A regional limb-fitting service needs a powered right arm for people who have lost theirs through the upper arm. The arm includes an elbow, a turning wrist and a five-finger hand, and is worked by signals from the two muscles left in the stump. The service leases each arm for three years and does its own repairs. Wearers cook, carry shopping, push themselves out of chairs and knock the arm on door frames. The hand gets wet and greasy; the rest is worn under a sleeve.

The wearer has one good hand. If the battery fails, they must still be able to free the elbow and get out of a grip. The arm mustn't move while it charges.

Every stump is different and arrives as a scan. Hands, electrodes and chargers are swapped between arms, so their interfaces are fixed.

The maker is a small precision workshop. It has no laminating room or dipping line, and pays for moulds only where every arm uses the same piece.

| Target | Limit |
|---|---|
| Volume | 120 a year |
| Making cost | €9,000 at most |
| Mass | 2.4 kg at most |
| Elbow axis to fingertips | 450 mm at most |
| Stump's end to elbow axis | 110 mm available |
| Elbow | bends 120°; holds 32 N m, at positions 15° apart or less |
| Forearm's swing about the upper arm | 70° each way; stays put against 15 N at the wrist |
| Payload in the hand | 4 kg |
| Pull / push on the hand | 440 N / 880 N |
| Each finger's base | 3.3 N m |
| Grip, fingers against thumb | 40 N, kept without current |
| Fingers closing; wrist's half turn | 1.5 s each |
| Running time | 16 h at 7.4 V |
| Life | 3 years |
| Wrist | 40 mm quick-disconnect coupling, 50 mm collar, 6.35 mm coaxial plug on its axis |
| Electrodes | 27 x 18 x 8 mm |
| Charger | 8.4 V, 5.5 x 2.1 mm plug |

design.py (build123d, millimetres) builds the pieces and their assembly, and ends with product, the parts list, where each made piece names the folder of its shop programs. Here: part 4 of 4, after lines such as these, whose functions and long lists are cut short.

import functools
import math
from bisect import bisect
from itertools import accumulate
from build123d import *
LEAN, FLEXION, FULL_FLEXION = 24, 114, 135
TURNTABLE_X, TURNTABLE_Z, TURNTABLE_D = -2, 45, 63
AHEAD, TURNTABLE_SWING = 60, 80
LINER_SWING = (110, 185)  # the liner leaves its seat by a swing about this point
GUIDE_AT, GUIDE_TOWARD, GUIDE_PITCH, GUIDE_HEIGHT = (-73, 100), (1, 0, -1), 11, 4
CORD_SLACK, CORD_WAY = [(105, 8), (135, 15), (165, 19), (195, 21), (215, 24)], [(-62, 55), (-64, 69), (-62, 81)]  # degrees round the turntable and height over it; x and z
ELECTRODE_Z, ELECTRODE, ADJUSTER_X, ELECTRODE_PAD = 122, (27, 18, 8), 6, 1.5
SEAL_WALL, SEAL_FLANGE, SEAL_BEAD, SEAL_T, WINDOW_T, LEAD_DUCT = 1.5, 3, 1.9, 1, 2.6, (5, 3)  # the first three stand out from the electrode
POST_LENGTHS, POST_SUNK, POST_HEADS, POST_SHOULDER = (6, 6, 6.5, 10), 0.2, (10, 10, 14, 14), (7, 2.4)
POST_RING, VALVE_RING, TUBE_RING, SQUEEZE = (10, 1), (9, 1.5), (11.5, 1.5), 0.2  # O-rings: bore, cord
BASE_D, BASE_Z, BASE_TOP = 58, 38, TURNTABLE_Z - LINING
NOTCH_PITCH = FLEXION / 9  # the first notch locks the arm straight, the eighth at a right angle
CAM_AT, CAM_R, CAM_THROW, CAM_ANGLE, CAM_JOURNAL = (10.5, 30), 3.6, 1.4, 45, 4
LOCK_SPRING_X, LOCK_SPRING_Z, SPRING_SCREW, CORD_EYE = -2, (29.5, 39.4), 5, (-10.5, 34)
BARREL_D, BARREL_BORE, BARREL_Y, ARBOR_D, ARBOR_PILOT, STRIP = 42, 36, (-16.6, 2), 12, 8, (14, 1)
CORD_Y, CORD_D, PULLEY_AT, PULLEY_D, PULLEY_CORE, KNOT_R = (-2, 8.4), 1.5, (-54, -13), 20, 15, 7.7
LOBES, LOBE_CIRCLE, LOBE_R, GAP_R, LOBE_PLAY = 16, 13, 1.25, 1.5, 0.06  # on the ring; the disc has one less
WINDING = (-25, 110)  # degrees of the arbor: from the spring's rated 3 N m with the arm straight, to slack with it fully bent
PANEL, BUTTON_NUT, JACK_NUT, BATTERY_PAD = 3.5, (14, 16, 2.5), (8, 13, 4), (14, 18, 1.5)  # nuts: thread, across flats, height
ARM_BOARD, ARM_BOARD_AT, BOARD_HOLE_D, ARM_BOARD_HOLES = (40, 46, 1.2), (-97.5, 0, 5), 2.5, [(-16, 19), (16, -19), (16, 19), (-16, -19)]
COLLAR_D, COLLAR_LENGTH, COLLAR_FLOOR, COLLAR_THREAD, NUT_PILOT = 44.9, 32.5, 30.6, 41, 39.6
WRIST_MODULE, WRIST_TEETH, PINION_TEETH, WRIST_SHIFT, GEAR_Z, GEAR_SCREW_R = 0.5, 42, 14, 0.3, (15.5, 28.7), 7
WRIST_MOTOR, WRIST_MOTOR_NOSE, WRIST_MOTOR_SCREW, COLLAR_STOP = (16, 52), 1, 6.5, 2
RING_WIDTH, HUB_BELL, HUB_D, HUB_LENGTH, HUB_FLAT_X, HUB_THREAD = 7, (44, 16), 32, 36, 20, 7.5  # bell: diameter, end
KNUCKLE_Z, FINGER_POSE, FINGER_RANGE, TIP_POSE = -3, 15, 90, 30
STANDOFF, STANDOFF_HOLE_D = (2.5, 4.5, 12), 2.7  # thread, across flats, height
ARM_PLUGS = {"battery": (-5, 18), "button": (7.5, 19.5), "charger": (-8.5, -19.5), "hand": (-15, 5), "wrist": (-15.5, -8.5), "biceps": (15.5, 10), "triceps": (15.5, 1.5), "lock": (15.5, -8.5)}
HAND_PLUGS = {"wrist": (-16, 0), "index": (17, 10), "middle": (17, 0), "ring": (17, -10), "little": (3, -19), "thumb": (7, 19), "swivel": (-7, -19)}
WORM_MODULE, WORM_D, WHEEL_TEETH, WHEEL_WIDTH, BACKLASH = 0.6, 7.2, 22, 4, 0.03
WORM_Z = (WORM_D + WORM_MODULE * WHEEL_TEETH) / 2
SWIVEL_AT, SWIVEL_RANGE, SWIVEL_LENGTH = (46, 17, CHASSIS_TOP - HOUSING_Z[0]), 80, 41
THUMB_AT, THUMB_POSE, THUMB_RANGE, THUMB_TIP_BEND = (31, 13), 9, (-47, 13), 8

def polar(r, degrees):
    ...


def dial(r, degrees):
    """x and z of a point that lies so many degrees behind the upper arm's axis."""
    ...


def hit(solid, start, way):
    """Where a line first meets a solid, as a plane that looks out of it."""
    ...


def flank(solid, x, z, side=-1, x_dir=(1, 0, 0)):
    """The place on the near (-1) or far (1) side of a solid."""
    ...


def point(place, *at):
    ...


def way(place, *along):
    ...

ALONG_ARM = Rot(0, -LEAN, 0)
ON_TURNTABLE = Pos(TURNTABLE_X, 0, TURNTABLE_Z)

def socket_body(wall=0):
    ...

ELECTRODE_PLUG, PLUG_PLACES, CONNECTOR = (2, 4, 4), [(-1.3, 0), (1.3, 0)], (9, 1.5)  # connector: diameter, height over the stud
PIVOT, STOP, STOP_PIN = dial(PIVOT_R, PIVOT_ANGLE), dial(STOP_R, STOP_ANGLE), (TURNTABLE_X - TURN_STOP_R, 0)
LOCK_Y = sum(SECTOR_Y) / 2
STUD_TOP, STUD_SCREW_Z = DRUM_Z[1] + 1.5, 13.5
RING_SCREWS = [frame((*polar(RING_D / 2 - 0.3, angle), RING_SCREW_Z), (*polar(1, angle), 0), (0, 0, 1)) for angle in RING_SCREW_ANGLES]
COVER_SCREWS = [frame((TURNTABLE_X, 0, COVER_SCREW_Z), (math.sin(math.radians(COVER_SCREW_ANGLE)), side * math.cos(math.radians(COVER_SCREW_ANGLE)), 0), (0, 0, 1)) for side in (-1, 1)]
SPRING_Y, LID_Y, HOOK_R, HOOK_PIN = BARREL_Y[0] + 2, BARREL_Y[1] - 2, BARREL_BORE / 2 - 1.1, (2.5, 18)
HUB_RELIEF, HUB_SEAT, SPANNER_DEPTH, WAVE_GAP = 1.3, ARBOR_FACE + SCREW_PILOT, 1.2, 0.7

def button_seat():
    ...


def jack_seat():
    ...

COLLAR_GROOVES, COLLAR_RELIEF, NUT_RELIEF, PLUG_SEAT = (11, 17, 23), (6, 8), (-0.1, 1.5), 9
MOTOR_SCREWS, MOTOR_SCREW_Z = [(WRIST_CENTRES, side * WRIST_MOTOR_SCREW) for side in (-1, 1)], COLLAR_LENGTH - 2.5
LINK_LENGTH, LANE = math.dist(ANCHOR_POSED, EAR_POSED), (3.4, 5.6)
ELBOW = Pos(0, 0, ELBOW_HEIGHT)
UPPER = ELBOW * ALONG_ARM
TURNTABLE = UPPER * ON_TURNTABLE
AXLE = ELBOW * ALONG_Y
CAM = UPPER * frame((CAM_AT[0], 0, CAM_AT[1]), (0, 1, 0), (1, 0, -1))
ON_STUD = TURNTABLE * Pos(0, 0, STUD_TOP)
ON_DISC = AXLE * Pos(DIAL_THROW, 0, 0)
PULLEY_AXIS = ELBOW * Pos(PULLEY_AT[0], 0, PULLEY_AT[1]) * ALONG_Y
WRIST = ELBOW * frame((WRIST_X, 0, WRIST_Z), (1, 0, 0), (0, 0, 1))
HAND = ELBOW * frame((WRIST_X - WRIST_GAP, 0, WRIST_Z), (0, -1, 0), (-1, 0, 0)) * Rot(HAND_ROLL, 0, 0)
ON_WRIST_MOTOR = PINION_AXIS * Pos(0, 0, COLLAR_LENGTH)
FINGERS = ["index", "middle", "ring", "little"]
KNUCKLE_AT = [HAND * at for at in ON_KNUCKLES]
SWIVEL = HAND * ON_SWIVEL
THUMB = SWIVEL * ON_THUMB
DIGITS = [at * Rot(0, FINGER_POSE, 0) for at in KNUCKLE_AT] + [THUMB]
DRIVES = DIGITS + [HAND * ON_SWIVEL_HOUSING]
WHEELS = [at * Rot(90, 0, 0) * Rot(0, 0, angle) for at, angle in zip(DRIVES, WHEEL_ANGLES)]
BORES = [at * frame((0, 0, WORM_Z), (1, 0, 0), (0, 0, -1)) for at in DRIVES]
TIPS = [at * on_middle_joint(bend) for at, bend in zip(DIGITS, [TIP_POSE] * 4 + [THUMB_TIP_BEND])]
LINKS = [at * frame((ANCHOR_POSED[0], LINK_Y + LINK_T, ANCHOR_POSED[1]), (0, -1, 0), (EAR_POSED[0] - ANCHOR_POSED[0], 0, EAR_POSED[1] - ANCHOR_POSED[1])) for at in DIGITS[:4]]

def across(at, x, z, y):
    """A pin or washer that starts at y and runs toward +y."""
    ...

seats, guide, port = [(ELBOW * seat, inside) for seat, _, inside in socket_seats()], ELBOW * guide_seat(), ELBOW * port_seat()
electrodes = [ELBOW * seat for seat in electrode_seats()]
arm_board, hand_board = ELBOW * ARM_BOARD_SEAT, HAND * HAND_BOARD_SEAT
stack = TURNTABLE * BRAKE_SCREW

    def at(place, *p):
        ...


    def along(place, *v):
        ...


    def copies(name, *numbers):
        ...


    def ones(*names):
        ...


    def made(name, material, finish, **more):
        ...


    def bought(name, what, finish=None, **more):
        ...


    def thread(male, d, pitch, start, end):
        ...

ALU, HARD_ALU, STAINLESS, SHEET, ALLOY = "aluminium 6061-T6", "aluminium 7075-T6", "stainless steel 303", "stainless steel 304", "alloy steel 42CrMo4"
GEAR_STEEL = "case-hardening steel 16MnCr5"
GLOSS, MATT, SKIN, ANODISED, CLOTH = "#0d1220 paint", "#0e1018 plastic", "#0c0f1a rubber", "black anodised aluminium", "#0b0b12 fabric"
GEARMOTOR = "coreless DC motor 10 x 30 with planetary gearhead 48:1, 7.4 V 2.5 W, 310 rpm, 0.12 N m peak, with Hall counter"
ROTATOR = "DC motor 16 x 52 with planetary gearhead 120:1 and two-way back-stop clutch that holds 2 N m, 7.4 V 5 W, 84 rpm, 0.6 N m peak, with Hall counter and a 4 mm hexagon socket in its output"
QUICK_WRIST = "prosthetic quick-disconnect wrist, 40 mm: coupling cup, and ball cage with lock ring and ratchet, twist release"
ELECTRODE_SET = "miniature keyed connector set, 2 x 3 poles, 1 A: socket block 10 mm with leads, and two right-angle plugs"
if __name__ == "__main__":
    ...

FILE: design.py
    # "resin" is a tough printing grade, and a soft one in the liner; "phosphor bronze" is hard-drawn CuSn8; "foam" is closed-cell polyethylene
    pieces = dict([
        made("Socket shell", "resin", GLOSS), made("Liner", "resin", "#d9e8f5 plastic"), made("Valve tube", "brass C360", "brass"), made("Cord guide", "resin", MATT),
        made("Lamination ring", ALU, ANODISED), made("Friction disc", "phenolic laminate", "#6b4426 plastic"), made("Stud", HARD_ALU, ANODISED),
        made("Turntable plate", HARD_ALU, ANODISED), made("Turntable bush", "acetal (POM)", "white plastic"), made("Brake collar", "phosphor bronze", "bronze"),
        made("Sealed post", STAINLESS, "stainless steel"), made("Long binding post", STAINLESS, "stainless steel"),
        made("Yoke", HARD_ALU, ANODISED), made("Near elbow cover", "resin", GLOSS), made("Far elbow cover", "resin", GLOSS),
        made("Sector", ALLOY, "blackened steel"), made("Pawl", ALLOY, "blackened steel"), made("Lock cam", "brass C360", "brass"), made("Anchor sleeve", "acetal (POM)", "white plastic"),
        made("Pawl spring", SHEET, "stainless steel"), made("Lock lever", ALU, ANODISED), made("Elbow spacer", ALU, "aluminium"), made("End cap", ALU, ANODISED),
        made("Arbor", ALLOY, "blackened steel"), made("Barrel", ALU, "aluminium"), made("Barrel lid", ALU, "aluminium"),
        made("Dial ring", ALLOY, "blackened steel"), made("Cycloid disc", ALLOY, "blackened steel"), made("Dial eccentric", "phosphor bronze", "bronze"),
        made("Dial", "resin", GLOSS), made("Hub screw", STAINLESS, "#2a3550 paint", threads=[thread(True, 4, 0.7, (0, 0, HUB_SEAT + 6.5), (0, 0, HUB_SEAT + HUB_RELIEF))]),
        made("Near strap", SHEET, "black paint"), made("Far strap", ALLOY, "black paint"), made("Cross bar", ALU, "aluminium"), made("Pulley axle", ALLOY, "blackened steel"), made("Pulley", "acetal (POM)", "white plastic"),
        made("Forearm shell", "resin", GLOSS), made("Battery cover", "resin", GLOSS), made("Arm board", "FR4", "green"), made("Hand board", "FR4", "green"),
        made("Collar", ALU, "aluminium", threads=[thread(False, COLLAR_THREAD, 1, (0, 0, 0), (0, 0, COLLAR_RELIEF[0]))]), made("Ring nut", HARD_ALU, "aluminium", threads=[thread(True, COLLAR_THREAD, 1, (0, 0, COLLAR_RELIEF[0] + 0.7), (0, 0, NUT_RELIEF[1]))]),
        made("Spindle", STAINLESS, "stainless steel"), made("Spindle washer", SHEET, "stainless steel"), made("Wrist gear", GEAR_STEEL, "blackened steel"), made("Wrist pinion", GEAR_STEEL, "blackened steel"), made("Wrist ring", ALU, "aluminium"),
        *[made(name, "phosphor bronze", "bronze") for name in ("Outer pinion bush", "Inner pinion bush", "Worm wheel", "Worm bush", "Front bush")],
        made("Chassis", HARD_ALU, ANODISED), made("Knuckle", HARD_ALU, ANODISED), made("Finger housing", HARD_ALU, ANODISED), made("Swivel housing", HARD_ALU, ANODISED),
        made("Wheel hub", ALLOY, "steel"), made("Worm", GEAR_STEEL, "blackened steel"), made("Link", ALLOY, "blackened steel"),
        made("Tip core", HARD_ALU, ANODISED), made("Thumb core", HARD_ALU, ANODISED), made("Swivel", HARD_ALU, ANODISED), made("Swivel post", HARD_ALU, ANODISED),
        made("Thenar cover", "resin", MATT), made("Back cover", "resin", MATT), made("Palm cover", "resin", MATT),
        *[made(name, "silicone", SKIN) for name in ("Finger sleeve", "Thumb sleeve", "Fingertip", "Thumb boot", "Glove back", "Glove palm")], made("Electrode seal", "silicone", "#d9e8f5 rubber"), made("Battery pad", "foam", "black foam"),
        bought("Electrode", "active myoelectric electrode 27 x 18, three contacts, 7.4 V 1 mA, with gain adjuster and a lead of 300 mm", "grey plastic", material="ABS", grams=5),
        bought("Electrode connector", ELECTRODE_SET, "black plastic", material="PA6", grams=1), bought("Electrode plug", ELECTRODE_SET, "grey plastic", material="PA6", grams=0.1),
        bought("Binding post", f"binding post M3, barrel 4 x {POST_LENGTHS[0]}, head 10 with cross recess", "stainless steel", material=SHEET, threads=[thread(False, 3, 0.5, (0, 0, POST_LENGTHS[0]), (0, 0, 0.6))]),
        *[bought(name, f"ORING {bore}x{cord}") for name, (bore, cord) in (("Post seal", POST_RING), ("Valve seal", VALVE_RING), ("Tube seal", TUBE_RING))],
        bought("Valve", "one-way suction valve cartridge 12 mm", "#a89648 plastic", material="silicone", grams=1),
        bought("Front webbing", "polyester webbing 38 mm, hot-cut to 290 mm", CLOTH, material="fabric", grams=14),
        bought("Back webbing", "polyester webbing 38 mm, hot-cut to 400 mm", CLOTH, material="fabric", grams=19),
        bought("Armpit pad", "padded fabric axilla sleeve for 38 mm webbing", CLOTH, material="fabric", grams=40),
        bought("Eyelet", "eyelet 4.5 mm, flange 7.8", "blackened steel", material="brass C260"),
        bought("Dial washer", "DIN137 M6"), bought("Disc spring", "disc spring 8 x 3.2 x 0.5, to DIN 2093, 0.7 high", "blackened steel", material="spring steel"),
        bought("Bush pin", "slotted spring pin ISO 8752 1.5 x 12, stainless", "stainless steel", material="stainless steel 420"),
        bought("Bumper", "rubber buffer sleeve 8 mm, for a 5 mm pin", "black rubber", material="rubber NBR"),
        bought("Balance spring", "spiral torsion spring, strip 14 x 1, 5 turns, 3 N m, with tang and rolled eye", "blackened steel", material="spring steel"),
        bought("Battery", "lithium-ion battery pack 2S 18650, 7.4 V 2.6 Ah 10 A, with leads of 110 mm, a latched plug and a protection board that balances the cells and reads its own thermistor", "blue plastic", grams=105),
        bought("Power button", "sealed low-profile push button with dome contact and LED ring, bezel 18, M14 x 1, 7 deep, 12 V 50 mA, with lead and plug", "#46566a plastic", material="PC", grams=4, threads=[thread(True, 14, 1, (0, 0, 0), (0, 0, -7))]),
        bought("Button nut", "panel nut M14 x 1", "brass", material="brass C360", threads=[thread(False, 14, 1, (0, 0, 0), (0, 0, BUTTON_NUT[2]))]), bought("Socket nut", "ISO4035 M8x0.75"),
        bought("Charging socket", "charging socket 5.5 x 2.1, M8 x 0.75, 8.4 V 2 A, with lead and plug", "black plastic", material="PA6", grams=2, threads=[thread(True, 8, 0.75, (0, 0, 0), (0, 0, -9))]),
        bought("Wrist motor", ROTATOR, "steel", grams=50, threads=[thread(False, 1.6, 0.35, (0, y, 0), (0, y, 4)) for _, y in MOTOR_SCREWS]), bought("Wrist motor shaft", ROTATOR, "steel", grams=1.5),
        bought("Gearmotor", GEARMOTOR, "steel", grams=13), bought("Gearmotor shaft", GEARMOTOR, "steel", grams=0.4),
        bought("Coaxial plug", "coaxial slip ring plug 6.35, four bands, 5 A", "gold", material="brass C360", grams=9), bought("Coaxial socket", "coaxial slip ring socket 6.35, four contacts, 5 A", "black plastic", material="PA6", grams=5),
        bought("Coupling cup", QUICK_WRIST, "aluminium", material=HARD_ALU, grams=18), bought("Coupling cage", QUICK_WRIST, "stainless steel", material=HARD_ALU, grams=28),
        *[bought(f"{name} bearing {ring}", f"BEARING {size}") for name, size in (("Elbow", 6803), ("Wrist", 6805)) for ring in ("inner", "outer")],
        *[bought(f"Worm bearing {ring}", "thrust ball bearing F4-9M, 4 x 9 x 4, stainless, 0.9 kN", "stainless steel", material="stainless steel 420") for ring in ("inner", "outer")],
        *[bought(name, f"hardened and ground dowel pin DIN 6325 {size} m6, as {name.lower()}", "steel", material="bearing steel 100Cr6")
          for name, size in (("Stop pin", "5x12"), ("Turntable pin", "6x10"), ("Brake pin", "4x12"), ("Gear pin", "3x14"), ("Pawl pin", "5x45"), ("Cam stop pin", "2x10"), ("Drive pin", "3x6"), ("Short pin", "2.5x6"), ("Winding pin", "2.5x8"), ("Hook pin", "2.5x18"))],
        *[bought(name, f"hardened and ground stainless dowel pin ISO 8734 C1 {size} m6, as {name.lower()}", "stainless steel", material="stainless steel 420")
          for name, size in (("Knuckle pin", "3x14"), ("Middle pin", "3x14"), ("Swivel pin", "3x16"), ("Anchor pin", "2x10"), ("Ear pin", "2x10"))],
        bought("Standoff", "hexagon spacer M2.5 x 12, 4.5 across flats, tapped through", "aluminium", material=ALU, threads=[thread(False, STANDOFF[0], 0.45, (0, 0, 0), (0, 0, STANDOFF[2]))]),
        *[bought(f"Screw {size}", f"ISO7380 {size}", "stainless steel") for size in ("M3x5", "M3x6", "M3x8", "M3x10", "M2.5x12")],
        bought("Cover screw", "ISO7380 M2.5x6", "stainless steel"), bought("Standoff screw", "ISO7380 M2.5x6"), bought("Spring screw", "ISO4026 M5x5"), bought("Lever screw", "ISO4026 M2.5x3"),
        bought("Cup screw", "ISO10642 M3x8"), bought("Cage screw", "ISO10642 M3x16"), bought("End screw", "ISO10642 M5x12"), bought("Strap screw", "ISO10642 M3x8"),
        bought("Ring screw", "ISO10642 M3x8", "stainless steel"), bought("Stud screw", "ISO4762 M3x20"), bought("Brake screw", "ISO4762 M3x16"), bought("Gear screw", "ISO7380 M2.5x20"),
        bought("Hub bolt", "ISO10642 M3x10"), bought("Chassis screw", "ISO10642 M2.5x10"), bought("Frame screw", "ISO4762 M4x12"), bought("Motor screw", "ISO4762 M1.6x5"), bought("Board screw", "TAPPING 2.2x6.5"),
        bought("Insert", "INSERT M3x4"), bought("Frame insert", "INSERT M4x6"),
    ])

    case = lambda n: [f"{name}-{n}" for name in ("Worm bush", "Bush pin", "Front bush", "Worm bearing outer", "Gearmotor")]
    rotor = lambda n: [f"{name}-{n}" for name in ("Worm", "Worm bearing inner", "Gearmotor shaft")]
    bodies = {
        "socket": ones("Socket shell"),
        "elbow housing": ones("Yoke", "Friction disc", "Stud", "Near elbow cover", "Far elbow cover", "Stop pin", "Bumper", "Pawl pin", "Anchor sleeve", "Pawl spring", "Spring screw")
        + copies("Stud screw", 1, 2, 3, 4) + copies("Cover screw", 1, 2) + copies("Elbow bearing outer", 1, 2) + copies("Electrode plug", 1, 2) + ones("Electrode connector", "Turntable pin", "Cam stop pin") + ["Gearmotor-7"],
        "lock cam": [*ones("Lock cam", "Lock lever", "Lever screw"), "Gearmotor shaft-7"], "pawl": ones("Pawl"),
        "forearm": ones("Sector", "Elbow spacer", "End cap", "End screw", "Near strap", "Far strap", "Pulley axle", "Forearm shell", "Battery cover", "Battery", "Battery pad", "Power button", "Button nut", "Charging socket", "Socket nut", "Arm board", "Collar", "Ring nut", "Wrist motor", "Coaxial plug")
        + copies("Cross bar", 1, 2) + copies("Strap screw", *range(1, 11)) + copies("Frame insert", 1, 2, 3, 4) + copies("Frame screw", 1, 2, 3, 4) + copies("Board screw", 1, 2, 3, 4) + copies("Wrist bearing outer", 1, 2) + copies("Motor screw", 1, 2)
        + ones("Dial ring", "Short pin", "Winding pin", "Outer pinion bush", "Inner pinion bush") + ["Elbow bearing inner-2", "Insert-3", "Screw M3x6-3", "Screw M3x8-3"],
        "arbor": ones("Arbor", "Hub screw", "Dial washer", "Balance spring", "Elbow bearing inner"),
        "dial": ones("Dial", "Dial eccentric"), "dial disc": ones("Cycloid disc") + copies("Drive pin", 1, 2, 3, 4),
        "barrel": ones("Barrel", "Barrel lid", "Hook pin"), "pulley": ones("Pulley"), "wrist pinion": ones("Wrist pinion", "Wrist motor shaft"),
        "palm": ones("Spindle", "Spindle washer", "Wrist gear", "Gear pin", "Coupling cup", "Coupling cage", "Coaxial socket", "Wrist ring", "Chassis", "Swivel housing", "Swivel post", "Back cover", "Palm cover", "Hand board", "Glove back", "Glove palm")
        + copies("Wrist bearing inner", 1, 2) + copies("Gear screw", 1, 2, 3) + copies("Hub bolt", 1, 2, 3, 4) + copies("Chassis screw", *range(1, 16)) + case(6)
        + [f"{name}-{n}" for name in ("Knuckle", "Worm wheel", "Wheel hub", "Anchor pin") for n in (1, 2, 3, 4)] + copies("Insert", 4, 5, 6) + copies("Screw M3x10", 1, 2, 3)
        + [f"{name}-{n}" for name in ("Cup screw", "Cage screw", "Standoff", "Standoff screw") for n in (1, 2, 3)],
        "swivel": ones("Swivel", "Thenar cover", "Thumb boot", "Screw M2.5x12") + copies("Swivel pin", 1, 2) + [f"{name}-{n}" for name in ("Worm wheel", "Wheel hub", "Anchor pin") for n in (5, 6)], "swivel worm": rotor(6),
        "thumb": ones("Thumb core", "Thumb sleeve") + [f"{name}-5" for name in ("Finger housing", "Knuckle pin", "Middle pin", "Fingertip")] + case(5), "thumb worm": rotor(5),
    }
    for n, finger in enumerate(FINGERS, 1):
        bodies |= {finger: [f"{name}-{n}" for name in ("Finger housing", "Knuckle pin", "Middle pin", "Finger sleeve")] + case(n), f"{finger} worm": rotor(n),
                   f"{finger} tip": [f"{name}-{n}" for name in ("Tip core", "Ear pin", "Fingertip")], f"{finger} link": [f"Link-{n}"]}

    holder = lambda n: f"Finger housing-{n}" if n < 6 else "Swivel housing-1"
    tip_core = lambda n: f"Tip core-{n}" if n < 5 else "Thumb core-1"
    sleeve_of = lambda n: f"Finger sleeve-{n}" if n < 5 else "Thumb sleeve-1"
    # Every screw in metal, and the ring nut, goes in with medium thread locker; "glue" between metal pieces is retaining compound, which lets go when heated
    # The glove is slit and renewed when the hand is opened
    joins = [[*ones(a, b), how] for a, b, how in (
        ("Lamination ring", "Socket shell", "glue"), ("Valve seal", "Valve tube", "press"), ("Valve seal", "Liner", "press"), ("Tube seal", "Valve tube", "press"), ("Tube seal", "Socket shell", "press"), ("Valve", "Valve tube", "press"),
        ("Front webbing", "Back webbing", "sew"), ("Front webbing", "Armpit pad", "sew"), ("Back webbing", "Armpit pad", "sew"),
        ("Turntable bush", "Turntable plate", "press"), ("Brake pin", "Turntable plate", "press"), ("Gear pin", "Spindle", "press"), ("Outer pinion bush", "Collar", "press"), ("Inner pinion bush", "Collar", "press"),
        ("Stop pin", "Yoke", "press"), ("Bumper", "Stop pin", "press"), ("Pawl pin", "Yoke", "press"), ("Barrel lid", "Barrel", "press"), ("Dial", "Dial eccentric", "glue"),
        ("Elbow bearing inner", "Arbor", "glue"), ("Hook pin", "Barrel", "glue"), ("Cam stop pin", "Yoke", "glue"), ("Electrode connector", "Stud", "glue"), *[(name, *seat) for name in ("Short pin", "Winding pin") for seat in (("Dial ring", "press"), ("Near strap", "glue"))],
        ("Collar", "Forearm shell", "glue"), ("Coaxial plug", "Collar", "glue"), ("Coaxial socket", "Wrist ring", "glue"),
        ("Glove back", "Back cover", "press"), ("Glove palm", "Palm cover", "press"), ("Glove palm", "Glove back", "glue"), ("Thumb boot", "Thenar cover", "snap"))]
    joins += [[a, b, "press"] for a, b in [
        *[(f"Electrode seal-{n}", f"Electrode-{n}") for n in (1, 2)], *[pair for n in range(1, 7) for pair in ((f"Worm wheel-{n}", f"Wheel hub-{n}"), (f"Bush pin-{n}", holder(n)))],
        ("Turntable pin-1", "Yoke-1"), *[(f"Elbow bearing outer-{n}", "Yoke-1") for n in (1, 2)], ("Elbow bearing inner-2", "Sector-1"),
        *[(f"Drive pin-{n}", "Cycloid disc-1") for n in (1, 2, 3, 4)], *[(f"Swivel pin-{n}", "Swivel-1") for n in (1, 2)],
        *[pair for n in range(1, 6) for pair in ((f"Knuckle pin-{n}", holder(n)), (f"Middle pin-{n}", holder(n)))]]]
    joins += [[f"Anchor pin-{n}", other, "glue"] for n in range(1, 7) for other in (f"Wheel hub-{n}", f"Knuckle-{n}" if n < 5 else "Swivel-1")] + [[f"Ear pin-{n}", tip_core(n), "glue"] for n in range(1, 5)]

    joins += [[sleeve_of(n), holder(n), "press" if n < 5 else "snap"] for n in range(1, 6)] + [["Thumb sleeve-1", "Fingertip-5", "glue"]] + [[f"Electrode seal-{n}", "Liner-1", "snap"] for n in (1, 2)]
    joins += [["Eyelet-1", "Front webbing-1", "crimp"], ["Eyelet-2", "Back webbing-1", "crimp"], ["Battery pad-1", "Cross bar-2", "glue"]]
    # The knurled inserts are sold for heat setting; resin doesn't melt, so they are bonded with epoxy
    joins += [[insert, shell, "glue"] for insert, shell in zip(copies("Insert", *range(1, 7)) + copies("Frame insert", 1, 2, 3, 4), ones(*["Socket shell"] * 2, "Forearm shell", *["Back cover"] * 3, *["Forearm shell"] * 4))]
    joins += [[f"Gearmotor-{n}", holder(n) if n < 7 else "Yoke-1", "glue"] for n in range(1, 8)] + [[f"{name}-{n}", holder(n), "glue"] for name in ("Worm bearing outer", "Worm bush", "Front bush") for n in range(1, 7)]
    joins += [[f"Fingertip-{n}", tip_core(n), "glue"] for n in range(1, 6)] + [[f"Worm bearing inner-{n}", f"Worm-{n}", "glue"] for n in range(1, 7)]

    def hinge(name, on, moves, place, axis, span=None, **more):
        return {"name": name, "type": "hinge", "on": on, "moves": moves, "at": at(place), "axis": along(place, *axis), **({"range": list(span)} if span else {}), **more}

    # The thumb can flex a little at any opposition, and through its whole range only when fully opposed
    Y, Z = (0, 1, 0), (0, 0, 1)
    joints = [
        hinge("turntable", "socket", "elbow housing", TURNTABLE, Z, (AHEAD - TURNTABLE_SWING, AHEAD + TURNTABLE_SWING), holds_by=ones("Brake collar", "Stud")),
        hinge("lock", "elbow housing", "lock cam", CAM, Z, (0, 180)),
        hinge("pawl", "elbow housing", "pawl", across(UPPER, *PIVOT, LOCK_Y), (0, 0, -1), (0, 10)),
        hinge("elbow", "elbow housing", "forearm", ELBOW, Y, (-FLEXION, FULL_FLEXION - FLEXION), after={"lock": 180}, holds_by=ones("Pawl", "Sector")),
        hinge("balance", "forearm", "arbor", ELBOW, Y, WINDING),
        hinge("dial", "arbor", "dial", ELBOW, Y, [-LOBES * end for end in WINDING[::-1]], holds_by=ones("Dial washer", "Dial eccentric")), hinge("dial disc", "dial", "dial disc", ON_DISC, Z),
        hinge("barrel", "forearm", "barrel", ELBOW, Y), hinge("pulley", "forearm", "pulley", PULLEY_AXIS, Z),
        hinge("wrist", "forearm", "palm", WRIST, Z), hinge("wrist motor", "forearm", "wrist pinion", ON_WRIST_MOTOR, Z),
        hinge("thumb opposition", "palm", "swivel", SWIVEL, (-1, 0, 0), (0, SWIVEL_RANGE)), hinge("swivel worm", "palm", "swivel worm", BORES[5], Z),
        hinge("thumb", "swivel", "thumb", THUMB, Y, THUMB_RANGE, after={"thumb opposition": SWIVEL_RANGE}), hinge("thumb worm", "thumb", "thumb worm", BORES[4], Z),
    ]
    loops = []
    for k, finger in enumerate(FINGERS):
        joints += [hinge(finger, "palm", finger, DIGITS[k], Y, (-FINGER_POSE, FINGER_RANGE - FINGER_POSE)), hinge(f"{finger} worm", finger, f"{finger} worm", BORES[k], Z),
                   hinge(f"{finger} middle", finger, f"{finger} tip", TIPS[k], Y), hinge(f"{finger} link", "palm", f"{finger} link", LINKS[k], (0, 0, -1))]
        loops.append({"between": [f"{finger} link", f"{finger} tip"], "at": at(LINKS[k], LINK_LENGTH, 0, 0), "axis": along(DIGITS[k], *Y)})
    worm_joints = list(zip([*FINGERS, "thumb", "thumb opposition"], [*FINGERS, "thumb", "swivel"]))
    PULLEY_PITCH = PULLEY_CORE + CORD_D
    CORD_TRAVEL = 0.75
    couples = [{"follows": f"{worm_name} worm", "drive": joint, "ratio": WHEEL_TEETH, "between": [f"Worm-{n}", f"Worm wheel-{n}"]} for n, (joint, worm_name) in enumerate(worm_joints, 1)] + [
        {"follows": "wrist motor", "drive": "wrist", "ratio": -WRIST_TEETH / PINION_TEETH, "between": ones("Wrist pinion", "Wrist gear")},
        {"follows": "balance", "drive": "dial", "ratio": -1 / LOBES, "between": ones("Cycloid disc", "Dial ring")}, {"follows": "dial disc", "drive": "dial", "ratio": -1, "between": ones("Drive pin", "Arbor")},
        {"follows": "pulley", "drive": "elbow", "ratio": CORD_TRAVEL * BARREL_D / PULLEY_PITCH, "between": ones("Pulley", "Anchor sleeve"), "cable": True},
        {"follows": "barrel", "drive": "pulley", "ratio": -PULLEY_PITCH / BARREL_D, "between": ones("Barrel", "Pulley"), "cable": True}]
    # Digits: 0.12 N m x 22 x 0.39 of the greased worm, and 310 rpm / 22. Wrist: 0.6 N m x 3 x 0.95, and 84 rpm / 3; its back-stop holds 6 N m without current
    drives = [{"joint": joint, "by": [f"Gearmotor-{n}", f"Gearmotor shaft-{n}"], "rated": 0.5, "peak": 1.0, "speed": 85} for n, (joint, _) in enumerate(worm_joints, 1)] + [
        {"joint": "wrist", "by": ones("Wrist motor", "Wrist motor shaft"), "rated": 1.0, "peak": 1.7, "speed": 168, "brake": True},
        {"joint": "lock", "by": ["Gearmotor-7", "Gearmotor shaft-7"], "rated": 0.06, "peak": 0.12, "speed": 1800}]

    # Supply: one rail, 7.4 V from the battery (10 A, protected), 6.3 A at most, through a 7 A fuse and a MOSFET on the arm board. The power button works the MOSFET through a latch, and stops everything. Each board makes its own 3.3 V, 50 mA.
    # Arm board: two electrodes (1 mA each) on analogue inputs, each fed through 330 ohms, which hold a short in its lead to 25 mA; wrist motor (1.1 A peak) and lock motor (0.74 A) on one DRV8833, their Hall counters and shunts on inputs; 4.5 A peak and two data lines to the coaxial plug.
    # At each start the lock is homed on its stop pin by its stall current. A sounder and the button's light tell the mode, the lock's state and a low battery.
    # The charging socket takes an 8.4 V 1.5 A charger through its own fuse and a diode, so its pin is dead; while it has voltage the latch is held off, and with it motors and electrodes.
    # Hand board: six gearmotors, each limited to 0.74 A, which gives 0.12 N m, on three DRV8833; six Hall counters on inputs.
    # A black rubber lead is one sheath round several cores: five to a motor, three to an electrode, four to the button, two to the charging socket, two of 0.5 mm2 and two thin ones to the hand
    def cable(d, finish, *legs):
        """Each leg is a body, a place, and points in that place."""
        points = [(name, point(place, *p)) for name, place, *run in legs for p in run]
        heading = lambda k: ((points[min(k + 1, len(points) - 1)][1] - points[k][1]).normalized() if k < len(points) - 1 else Vector()) + ((points[k][1] - points[k - 1][1]).normalized() if k else Vector())
        return {"d": d, "finish": finish, "through": [[name, [round(v, 2) for v in p], [round(v, 3) for v in heading(k).normalized()]] for k, (name, p) in enumerate(points)]}

    def to_plug(name, board, plugs, which, high=7):
        return name, board, (*plugs[which], high + 1.5), (*plugs[which], 1.3)

    def to_side_plug(name, board, plugs, which, x, y):
        return name, board, (plugs[which][0] + x, plugs[which][1] + y, 2.2)

    def round_elbow(r, y, plug):
        """From the housing, behind and under the axis, out through the slot and over the pulley to the arm board."""
        side, lane = -ARM_PLUGS[plug][1], 4.8
        return [("elbow housing", UPPER, (r - 9, lane, 22), (r * 0.87, lane, r * 0.5), (r * 0.7, lane, -r * 0.7), (-r * 0.5, lane, -r * 0.87)),
                ("forearm", ELBOW, (-22, lane, -r + 2), (-42, lane, 5 - r), (-54, y + 2, 1), (-68, y, 1.5), (-79, y, 0.8), (-81.8, (y + side) / 2, -3)), to_plug("forearm", arm_board, ARM_PLUGS, plug, 6)]

    def down_the_stud(x):
        return "elbow housing", ON_STUD, (x, 0, -4), (x, 0, -20), (x, 0, BASE_Z - TURNTABLE_Z - STUD_TOP - 2)

    def to_connector(side):
        return "elbow housing", ON_STUD, (side * 7, 0, CONNECTOR[1] + 1), (side * 2.3, 0, CONNECTOR[1] + 1)

    def digit_lead(name, place):
        return name, place, (41.5, -4.2, 7.5), (40, -4.25, 5.6), (36.5, -4.25, 4.6), (12, -4.25, 4.6)

    def round_socket(angle, high, off=1.2):
        face = ALONG_ARM * ON_TURNTABLE
        found = hit(socket_body(), point(face, *polar(100, angle), high), way(face, *polar(-1, angle), 0))
        return tuple(found.origin + found.z_dir * off)

    def electrode_lead(seat, off, spots, side):
        """Down its duct, and in a bight round the hollow under the cup."""
        back = -ELECTRODE[2] - SEAL_T - LEAD_DUCT[1] / 2
        return cable(1.5, LEAD, ("socket", seat, (-7, 0, -ELECTRODE[2]), (-11, 0, back), (-26, 0, back)), ("socket", ELBOW, *[round_socket(*spot, off) for spot in spots]), to_connector(side))

    def battery_lead(finish, pole):
        """Lies in an S on the pack, and lets it be laid beside the arm before the plug is drawn."""
        x, y, z = ARM_BOARD_AT[0] + ARM_PLUGS["battery"][0] + 2 * pole, -ARM_PLUGS["battery"][1], -9.7 + pole
        bight = [(-90, 14), (-100, 15), (-111, 15), (-118, 8), (-111, 1), (-100, 1), (-90, 1), (-83, -7), (-89, -15)]
        return cable(1.8, finish, ("forearm", ELBOW, (-84, 8 + 2 * pole, -12), *[(*p, z) for p in bight], (x + 5, y, z + 0.5), (x, y, -4)))

    def on_pulley(name, y, *angles):
        return name, ELBOW * Pos(PULLEY_AT[0], y, PULLEY_AT[1]), *[(x, 0, z) for x, z in (polar(PULLEY_PITCH / 2, a) for a in angles)]

    LEAD, CORD = "black rubber", "black fabric"
    cables = [
        # The electrodes' leads hang far out of the ring, and are plugged in before the elbow goes into it; their bights take the turntable's swing
        electrode_lead(electrodes[0], -5.2, [(165, 68), (135, 62), (100, 58), (60, 55), (25, 53), (-5, 50), (-22, 43), (-5, 35), (25, 34), (65, 33), (105, 32), (145, 30)], -1),
        electrode_lead(electrodes[1], -9, [(35, 46), (75, 43), (115, 42), (155, 42), (190, 40), (200, 33), (185, 27), (140, 24), (95, 25), (50, 26), (10, 28), (-30, 27)], 1),
        cable(1.5, LEAD, down_the_stud(-1), *round_elbow(9, -4, "biceps")), cable(1.5, LEAD, down_the_stud(1), *round_elbow(10.7, 0, "triceps")),
        cable(2, LEAD, ("elbow housing", UPPER, (CAM_AT[0] - 3.5, -14, CAM_AT[1] - 3.5), (4, -8, 25.5), (3.5, 0, 25)), *round_elbow(12.6, 4, "lock")),
        # Release cord: from the pawl, out at the front and up to the guide on the socket; a bight on the far side is slack for the turntable's whole swing, and a finger's hold
        cable(1.4, CORD, ("pawl", UPPER, (CORD_EYE[0] - 2, LOCK_Y, CORD_EYE[1])), ("elbow housing", UPPER, (-24, LOCK_Y, CORD_EYE[1]), (-29.5, LOCK_Y + 1, CORD_EYE[1]), (-29, 22, 33.5), (-22, 29, 37), (-12, 32.5, 44)),
              ("socket", ELBOW, *[round_socket(*spot) for spot in CORD_SLACK], *[tuple(point(flank(socket_body(), x, z), 0, 0, 1.2)) for x, z in CORD_WAY]),
              ("socket", guide, (GUIDE_PITCH + 5, -3.6, 2.4), (GUIDE_PITCH - 1, -3.6, 2.4))),
        # Balance cords, 135 N at most: from the barrel over the pulley, and from under the pulley to the sleeve on the pawl's pin
        cable(CORD_D, "white fabric", ("barrel", ELBOW, *[(x, CORD_Y[0], z) for x, z in (dial(BARREL_D / 2, a) for a in (270, 315, 0, 45, 90, 135, 170, 198))]),
              on_pulley("forearm", CORD_Y[0], 72), on_pulley("pulley", CORD_Y[0], 120, 165, 210, 255, 300, 350)),
        cable(CORD_D, "white fabric", on_pulley("pulley", CORD_Y[1], 10, 55, 100, 145, 190, 235, 280), on_pulley("forearm", CORD_Y[1], 323), ("elbow housing", UPPER, (PIVOT[0] - 3.7, CORD_Y[1], PIVOT[1] - 2))),
        battery_lead("red plastic", -1), battery_lead("black plastic", 1),
        cable(1.6, LEAD, ("forearm", ELBOW * button_seat(), (2, -2, -7), (5, -5, -8.3)), ("forearm", ELBOW, (-91.5, -24.6, 5.5), (-90.5, -24.1, 1), (-90, -23, -3.5)), to_plug("forearm", arm_board, ARM_PLUGS, "button", 6)),
        cable(2, LEAD, ("forearm", ELBOW * jack_seat(), (0, 0, -12), (0, 0, -14)), ("forearm", ELBOW, (-142, 14, 1), (-138, 19, 1), (-133, 21.5, 1), (-121, 21.5, 0.5), (-112, 21, -4)), to_plug("forearm", arm_board, ARM_PLUGS, "charger", 6)),
        cable(2, LEAD, ("forearm", ON_WRIST_MOTOR, (-4, -2, WRIST_MOTOR[1])), ("forearm", ELBOW, (-118, 3, 1.5), (-116.5, 6, -4.5)), to_plug("forearm", arm_board, ARM_PLUGS, "wrist", 8)),
        cable(3.2, LEAD, ("forearm", WRIST, (0, 0, COLLAR_LENGTH + 2), (0, 0, 42)), ("forearm", ELBOW, (-146, -6, -3), (-137, -7.7, 0.8), (-122, -7.7, 0.9)), to_side_plug("forearm", arm_board, ARM_PLUGS, "hand", -4, 0)),
        cable(3.2, LEAD, ("palm", HAND, (HUB_FLAT_X, 0, 0), (29, 0, 2), (36, 0, 5), (42, 0, 6.2), (53, -2, 6.2)), to_side_plug("palm", hand_board, HAND_PLUGS, "wrist", -4, 0)),
        cable(1.2, LEAD, ("palm", DRIVES[5], (41.5, 4.9, WORM_Z), (42, 8, WORM_Z)), ("palm", HAND, (58, -26.5, -2), (66, -28.5, 1), (71, -28, 7)), to_plug("palm", hand_board, HAND_PLUGS, "swivel", 6)),
        cable(1.2, LEAD, digit_lead("thumb", THUMB), ("thumb", THUMB, (8, -4.25, 4.4), (6.6, -4.3, 1.5)), ("swivel", SWIVEL, (38, 10, 6), (36, 3, 7.5), (39, -2, 8.5)), ("palm", HAND, (85, 10, -1), (88.5, 6.5, 0), (92, 10, 0), (91.5, 18, 0), (89.5, 22.5, 3.5), (89.5, 21, 9.5)), to_plug("palm", hand_board, HAND_PLUGS, "thumb", 6)),
        *[cable(1.2, LEAD, digit_lead(finger, DIGITS[k]), ("palm", KNUCKLE_AT[k], (5.5, -4.3, 0), (1, -4.3, -3.2), (-6, -4.3, -3), (-12, -4.6, 0), (-14, -4.4, 6), (-16.5, -2, 12)), to_plug("palm", hand_board, HAND_PLUGS, finger, 6))
          for k, finger in enumerate(FINGERS)],
    ]

    def put(names, place=None, direction=None, travel=30, **more):
        return {"put": [names] if isinstance(names, str) else list(names), **({"from": along(place, *direction), "travel": travel} if place else {}), **more}

    def group(name, *steps):
        return {"group": name, "steps": list(steps)}

    def moves(place, *steps):
        return [along(place, *step) for step in steps]

    X, BACK, NEAR, DOWN = (1, 0, 0), (-1, 0, 0), (0, -1, 0), (0, 0, -1)

    def drive_steps(n):
        here = DRIVES[n - 1]
        return [put(holder(n)), put([f"Worm bearing inner-{n}", f"Worm bearing outer-{n}"], here, BACK, 24), put(f"Front bush-{n}", here, BACK, 20), put(f"Worm-{n}", here, BACK, 24), put(f"Worm bush-{n}", here, BACK, 6),
                put(f"Bush pin-{n}", here, NEAR, 15), put([f"Gearmotor-{n}", f"Gearmotor shaft-{n}"], here, X, 46)]

    def finger_steps(n):
        here = DIGITS[n - 1]
        return [group(f"tip {n}", put(f"Tip core-{n}"), put(f"Ear pin-{n}", here, Y, 12), put(f"Link-{n}", here, Y, 4)),
                group(f"finger {n}", *drive_steps(n), put(f"@wheel {n}", here, DOWN, 15), put(f"Knuckle-{n}", here, DOWN, 18), put(f"Knuckle pin-{n}", here, NEAR, 16),
                      put(f"@tip {n}", here, X, 55), put(f"Anchor pin-{n}", here, Y, 14), put(f"Middle pin-{n}", here, NEAR, 17), put(sleeve_of(n), in_place="threaded"), put(f"Fingertip-{n}", TIPS[n - 1], X, 32))]

    order = [
        *[group(f"electrode {n}", put(f"Electrode-{n}"), put(f"Electrode seal-{n}", seat, DOWN, 10)) for n, seat in enumerate(electrodes, 1)],
        group("valve", put("Valve tube-1"), put("Tube seal-1", port, DOWN, 16), put("Valve seal-1", port, DOWN, 5), put("Valve-1", port, Z, 16)),
        put("Socket shell-1"), put("Lamination ring-1", UPPER, DOWN, 18), put(copies("Insert", 1, 2), guide, Z, 8), put("Cord guide-1", guide, Z, 8), put(copies("Screw M3x8", 1, 2), guide, Z, 10),
        put("Liner-1", turn={"at": at(ELBOW, LINER_SWING[0], 0, LINER_SWING[1]), "axis": [0, 1, 0], "angle": 45}, path=[[70, 0, 70]]), put("@valve", port, Z, 32),
        *[put(f"Post seal-{n}", seats[n + 1][0], DOWN, 6) for n in (1, 2)],
        *[put(name, seat, DOWN, length + 3) for name, (seat, length) in zip(copies("Binding post", 1, 2) + ones("Sealed post", "Long binding post"), seats)], *[put(f"Screw M3x5-{n}", seats[n + 1][0], Z, 8) for n in (1, 2)],
        *[put(f"@electrode {n}", path=[along(seat, 0, 0, 18), [0, 0, 190]]) for n, seat in enumerate(electrodes, 1)],
        group("brake", put("Brake collar-1"), *[put(name, stack, Z, 6) for name in copies("Disc spring", 1, 2, 3, 4)], put("Brake screw-1", stack, Z, 18)),
        group("stud", put("Stud-1"), put("Electrode connector-1", UPPER, Z, 6), put("@brake", UPPER, DOWN, 28)),
        group("turntable", put("Turntable plate-1"), put("Turntable bush-1", UPPER, Z, 14), put("Brake pin-1", UPPER, Z, 8), put("@stud", UPPER, Z, 26)),
        *[group(f"wheel {n}", put(f"Wheel hub-{n}"), put(f"Worm wheel-{n}", place, DOWN, 6)) for n, place in enumerate(WHEELS, 1)],
        group("barrel", put("Barrel-1"), put("Hook pin-1", AXLE, Z, 20), put("Balance spring-1", AXLE, Z, 20), put("Barrel lid-1", AXLE, Z, 6)),
        group("dial ring", put("Dial ring-1"), put(ones("Short pin", "Winding pin"), AXLE, Z, 10)), group("dial disc", put("Cycloid disc-1"), put(copies("Drive pin", 1, 2, 3, 4), AXLE, Z, 8)),
        group("dial", put("Dial eccentric-1"), put("Dial-1", AXLE, DOWN, 8)),
        group("shell", put("Forearm shell-1"), put(copies("Frame insert", 1, 2, 3, 4), ELBOW, DOWN, 15), put("Insert-3", ELBOW, DOWN, 8), put("Power button-1", ELBOW * button_seat(), Z, 12), put("Button nut-1", ELBOW * button_seat(), DOWN, 5),
              put("Charging socket-1", ELBOW * jack_seat(), Z, 16), put("Socket nut-1", ELBOW * jack_seat(), DOWN, 10)),
        group("frame", put("Near strap-1"), put(copies("Cross bar", 1, 2) + ["Pulley axle-1"], ELBOW, Y, 10), put(copies("Strap screw", 1, 2, 3, 4, 5), ELBOW, NEAR, 10), put("Pulley-1", ELBOW, Y, 32)),
        group("battery", put("Battery cover-1"), put("Battery-1", ELBOW, Z, 30)),
        group("spindle", put("Spindle-1"), put("Gear pin-1", WRIST, Z, 8), put(ones("Wrist bearing inner", "Wrist bearing outer"), WRIST, Z, 24), put(["Wrist bearing inner-2", "Wrist bearing outer-2"], WRIST, Z, 17), put("Spindle washer-1", WRIST, Z, 10),
              put("Wrist gear-1", WRIST, Z, 10), put(copies("Gear screw", 1, 2, 3), WRIST, Z, 22), put("Ring nut-1", WRIST, DOWN, 18)),
        group("rotator", put("Collar-1"), put("Outer pinion bush-1", WRIST, DOWN, 20), put("Wrist pinion-1", WRIST, Z, 20), put("Inner pinion bush-1", WRIST, Z, 9), put("Coaxial plug-1", WRIST, Z, 52),
              put(ones("Wrist motor", "Wrist motor shaft"), WRIST, Z, 14), put(copies("Motor screw", 1, 2), WRIST, DOWN, 36), put("@spindle", WRIST, DOWN, 50),
              put("Coupling cup-1", WRIST, DOWN, 22), put(copies("Cup screw", 1, 2, 3), WRIST, DOWN, 20)),
        *[step for n in (1, 2, 3, 4) for step in finger_steps(n)],
        group("thumb", *drive_steps(5), put("Thumb core-1", THUMB, X, 15), put("Middle pin-5", THUMB, NEAR, 17), put(sleeve_of(5), in_place="threaded"), put("Fingertip-5", TIPS[4], X, 32)),
        group("swivel", put("Swivel-1"), put("@wheel 5", SWIVEL, Y, 16), put("Anchor pin-5", SWIVEL, Z, 12), put("@thumb", THUMB, Z, 16), put("Knuckle pin-5", SWIVEL, Z, 16), put("Thenar cover-1", SWIVEL, BACK, 44),
              put("Screw M2.5x12-1", SWIVEL, DOWN, 18), put("Thumb boot-1", in_place="threaded"), put("Anchor pin-6", SWIVEL, BACK, 10), put("@wheel 6", SWIVEL, BACK, 7), put("Swivel pin-2", SWIVEL, X, 9), put("Swivel post-1", SWIVEL, X, 9)),
        group("swivel drive", *drive_steps(6)),
        group("back cover", put("Back cover-1"), put(copies("Insert", 4, 5, 6), HAND, DOWN, 8)),
        group("hand", put("Chassis-1"), put("@swivel", HAND, Z, 25), put(copies("Chassis screw", 11, 12), HAND, DOWN, 12), put("@swivel drive", HAND, Z, 25), put(copies("Chassis screw", 9, 10), HAND, DOWN, 12), put("Swivel pin-1", HAND, BACK, 18),
              *[step for n in (4, 3, 2, 1) for step in (put(f"@finger {n}", KNUCKLE_AT[n - 1], X, 90), put(copies("Chassis screw", 2 * n - 1, 2 * n), HAND, DOWN, 12))],
              put("Wrist ring-1", HAND, BACK, 20), put(copies("Hub bolt", 1, 2, 3, 4), HAND, DOWN, 12), put("Coaxial socket-1", HAND, BACK, 24), put("Coupling cage-1", HAND, BACK, 16), put(copies("Cage screw", 1, 2, 3), HAND, BACK, 22),
              put(copies("Chassis screw", 13, 14, 15), HAND, DOWN, 12), put(copies("Standoff", 1, 2, 3), HAND, Z, 20), put("Hand board-1", HAND, Z, 20), put(copies("Standoff screw", 1, 2, 3), HAND, Z, 15),
              put("@back cover", HAND, Z, 40), put("Palm cover-1", HAND, DOWN, 30), put(copies("Screw M3x10", 1, 2, 3), HAND, DOWN, 22), put("Glove back-1", HAND, Z, 40), put("Glove palm-1", HAND, DOWN, 30)),
        group("arm", put("Yoke-1"), put("Turntable pin-1", UPPER, Z, 10),
              put(ones("Elbow bearing inner", "Elbow bearing outer"), UPPER, NEAR, 8), put(["Elbow bearing inner-2", "Elbow bearing outer-2"], UPPER, Y, 8),
              put("Sector-1", path=moves(UPPER, (0, -12, 0), (0, 0, -50))), put("Stop pin-1", UPPER, Y, 14), put("Bumper-1", path=moves(UPPER, (0, -8, 0), (0, 0, -20))),
              put("Lock cam-1", path=moves(UPPER, (0, -20.5, 0), (30, 0, 0))), put("Cam stop pin-1", UPPER, Y, 12),
              put("Pawl-1", path=moves(UPPER, (0, -18, 0), (-50, 0, 0))), put("Anchor sleeve-1", UPPER, BACK, 30), put("Pawl pin-1", UPPER, NEAR, 48),
              put(["Gearmotor-7", "Gearmotor shaft-7"], UPPER, NEAR, 40), put("Pawl spring-1", UPPER, Z, 16), put("Spring screw-1", UPPER, Z, 6), put("@barrel", UPPER, DOWN, 50), put("Arbor-1", UPPER, NEAR, 40),
              put("Near elbow cover-1", UPPER, NEAR, 36), put("Far elbow cover-1", UPPER, Y, 40), *[put(f"Cover screw-{n}", UPPER * seat, Z, 8) for n, seat in enumerate(COVER_SCREWS, 1)],
              put("Lock lever-1", UPPER, Y, 8), put("Lever screw-1", CAM, X, 6),
              put("Elbow spacer-1", ELBOW, Y, 8), put("@frame", ELBOW, NEAR, 60), put("Far strap-1", ELBOW, Y, 8), put(copies("Strap screw", 6, 7, 8, 9, 10), ELBOW, Y, 10),
              put("@shell", ELBOW, BACK, 170), put(copies("Frame screw", 1, 2, 3, 4), ELBOW, DOWN, 25), put("End cap-1", ELBOW, Y, 8), put("End screw-1", ELBOW, Y, 14),
              put("@rotator", ELBOW, BACK, 90), put("Arm board-1", path=moves(ELBOW, (-2, 0, -0.5), (0, 0, -35))), put(copies("Board screw", 1, 2, 3, 4), ELBOW, DOWN, 30), put("Battery pad-1", ELBOW, DOWN, 30), put("@battery", ELBOW, DOWN, 35), put(["Screw M3x6-3", "Screw M3x8-3"], ELBOW, DOWN, 35),
              put("@dial ring", ELBOW, NEAR, 12), put("@dial disc", ELBOW, NEAR, 10), put("@dial", ELBOW, NEAR, 8), put("Dial washer-1", ELBOW, NEAR, 10), put("Hub screw-1", ELBOW, NEAR, 22),
              put("Friction disc-1", UPPER, Z, 10), put("@turntable", UPPER, Z, 12), put(copies("Stud screw", 1, 2, 3, 4), UPPER, Z, 32), put(copies("Electrode plug", 1, 2), UPPER, Z, 6)),
        put("@arm", UPPER, DOWN, 35), *[put(f"Ring screw-{n}", TURNTABLE * seat, Z, 14) for n, seat in enumerate(RING_SCREWS, 1)],
        # The harness comes sewn, with its pad on and its eyelets crimped in, and is laid on as one by two screws
        put("Eyelet-2", seats[1][0], Z, 5), put("Back webbing-1", in_place="tied"), put("Screw M3x6-2", seats[1][0], Z, 8),
        put("Eyelet-1", seats[0][0], Z, 5), put("Front webbing-1", in_place="tied"), put("Screw M3x6-1", seats[0][0], Z, 8), put("Armpit pad-1", in_place="threaded"),
        put("@hand", ELBOW, BACK, 25),
    ]

    grip = lambda angle: {finger: angle for finger in FINGERS}
    product = {
        "name": "Powered above-elbow prosthesis", "yearly": 120,
        "pieces": pieces, "bodies": bodies, "joins": joins, "joints": joints, "loops": loops, "couples": couples, "drives": drives, "cables": cables, "order": order,
        "followers": [{"joint": "pawl", "between": ones("Pawl", "Lock cam"), "toward": -1}],
        "stops": [{"joint": "turntable", "at": AHEAD + side * TURNTABLE_SWING, "between": ones("Turntable pin", "Turntable plate")} for side in (-1, 1)]
        + [{"joint": "elbow", "at": end, "between": ones("Sector", "Bumper")} for end in (-FLEXION, FULL_FLEXION - FLEXION)]
        + [{"joint": "lock", "at": end, "between": ones("Lock cam", "Cam stop pin")} for end in (0, 180)] + [{"joint": "balance", "at": end, "between": ones("Arbor", "Winding pin")} for end in WINDING],
        # The glove's skin stretches and folds round what moves inside it
        "bends": [[f"Finger sleeve-{n}", f"Tip core-{n}"] for n in (2, 3, 4)] + [["Glove back-1", "Finger housing-4"]]
        + [["Glove palm-1", name] for name in copies("Gearmotor", 3, 4) + copies("Worm bearing outer", 2, 3, 4) + ["Gearmotor shaft-4"]],
        "springs": [{"copy": "Pawl spring-1", "from": ["pawl", at(UPPER, LOCK_SPRING_X, LOCK_Y, LOCK_SPRING_Z[0])], "to": ["elbow housing", at(UPPER, LOCK_SPRING_X, LOCK_Y, LOCK_SPRING_Z[1])]},
                    {"copy": "Balance spring-1", "from": ["arbor", at(AXLE, ARBOR_PILOT / 2 + 1, 0, -7)], "to": ["barrel", at(AXLE, HOOK_R, 0, -7)]}],
        # The payload is what the hand carries: the wrist turns it within 40 mm of its axis and its back-stop holds it at any reach of the fingers; the locked elbow holds 11 kg in the hand
        "tools": [{"on": "Chassis-1", "at": at(HAND, 100, 0, -20), "payload_kg": 4}],
        "show": [{"move": {"lock": 180}, "seconds": 0.3},
                 {"move": {"elbow": -5 * NOTCH_PITCH, "turntable": AHEAD, "wrist": 75, "thumb opposition": SWIVEL_RANGE, **grip(-FINGER_POSE)}, "seconds": 1.4},
                 {"move": {"lock": 0, "thumb": -40}, "seconds": 0.5}, {"move": {"thumb": -22, **grip(18)}, "seconds": 0.7}, {"move": {"lock": 180}, "seconds": 0.2},
                 {"move": {"elbow": -2 * NOTCH_PITCH, "turntable": AHEAD + 45, "wrist": 165}, "seconds": 1.4}, {"move": {"lock": 0}, "seconds": 0.3},
                 {"move": {"thumb": -45, **grip(-10)}, "seconds": 0.5}, {"move": {"middle": 65, "ring": 65, "little": 65, "wrist": 0, "turntable": 0}, "seconds": 1.1}],
        "stands": False, "mounted": ["Liner-1"],
        "spec": {"grams": 2400, "volts": 7.4, "run_hours": 16, "loads": [{"joint": "elbow", "newton_metres": 32}, {"joint": "index", "newton_metres": 3.3},
                                                                         {"on": "Chassis-1", "newtons": 440, "way": [-1, 0, 0]}, {"on": "Chassis-1", "newtons": 880, "way": [1, 0, 0]}]},
    }
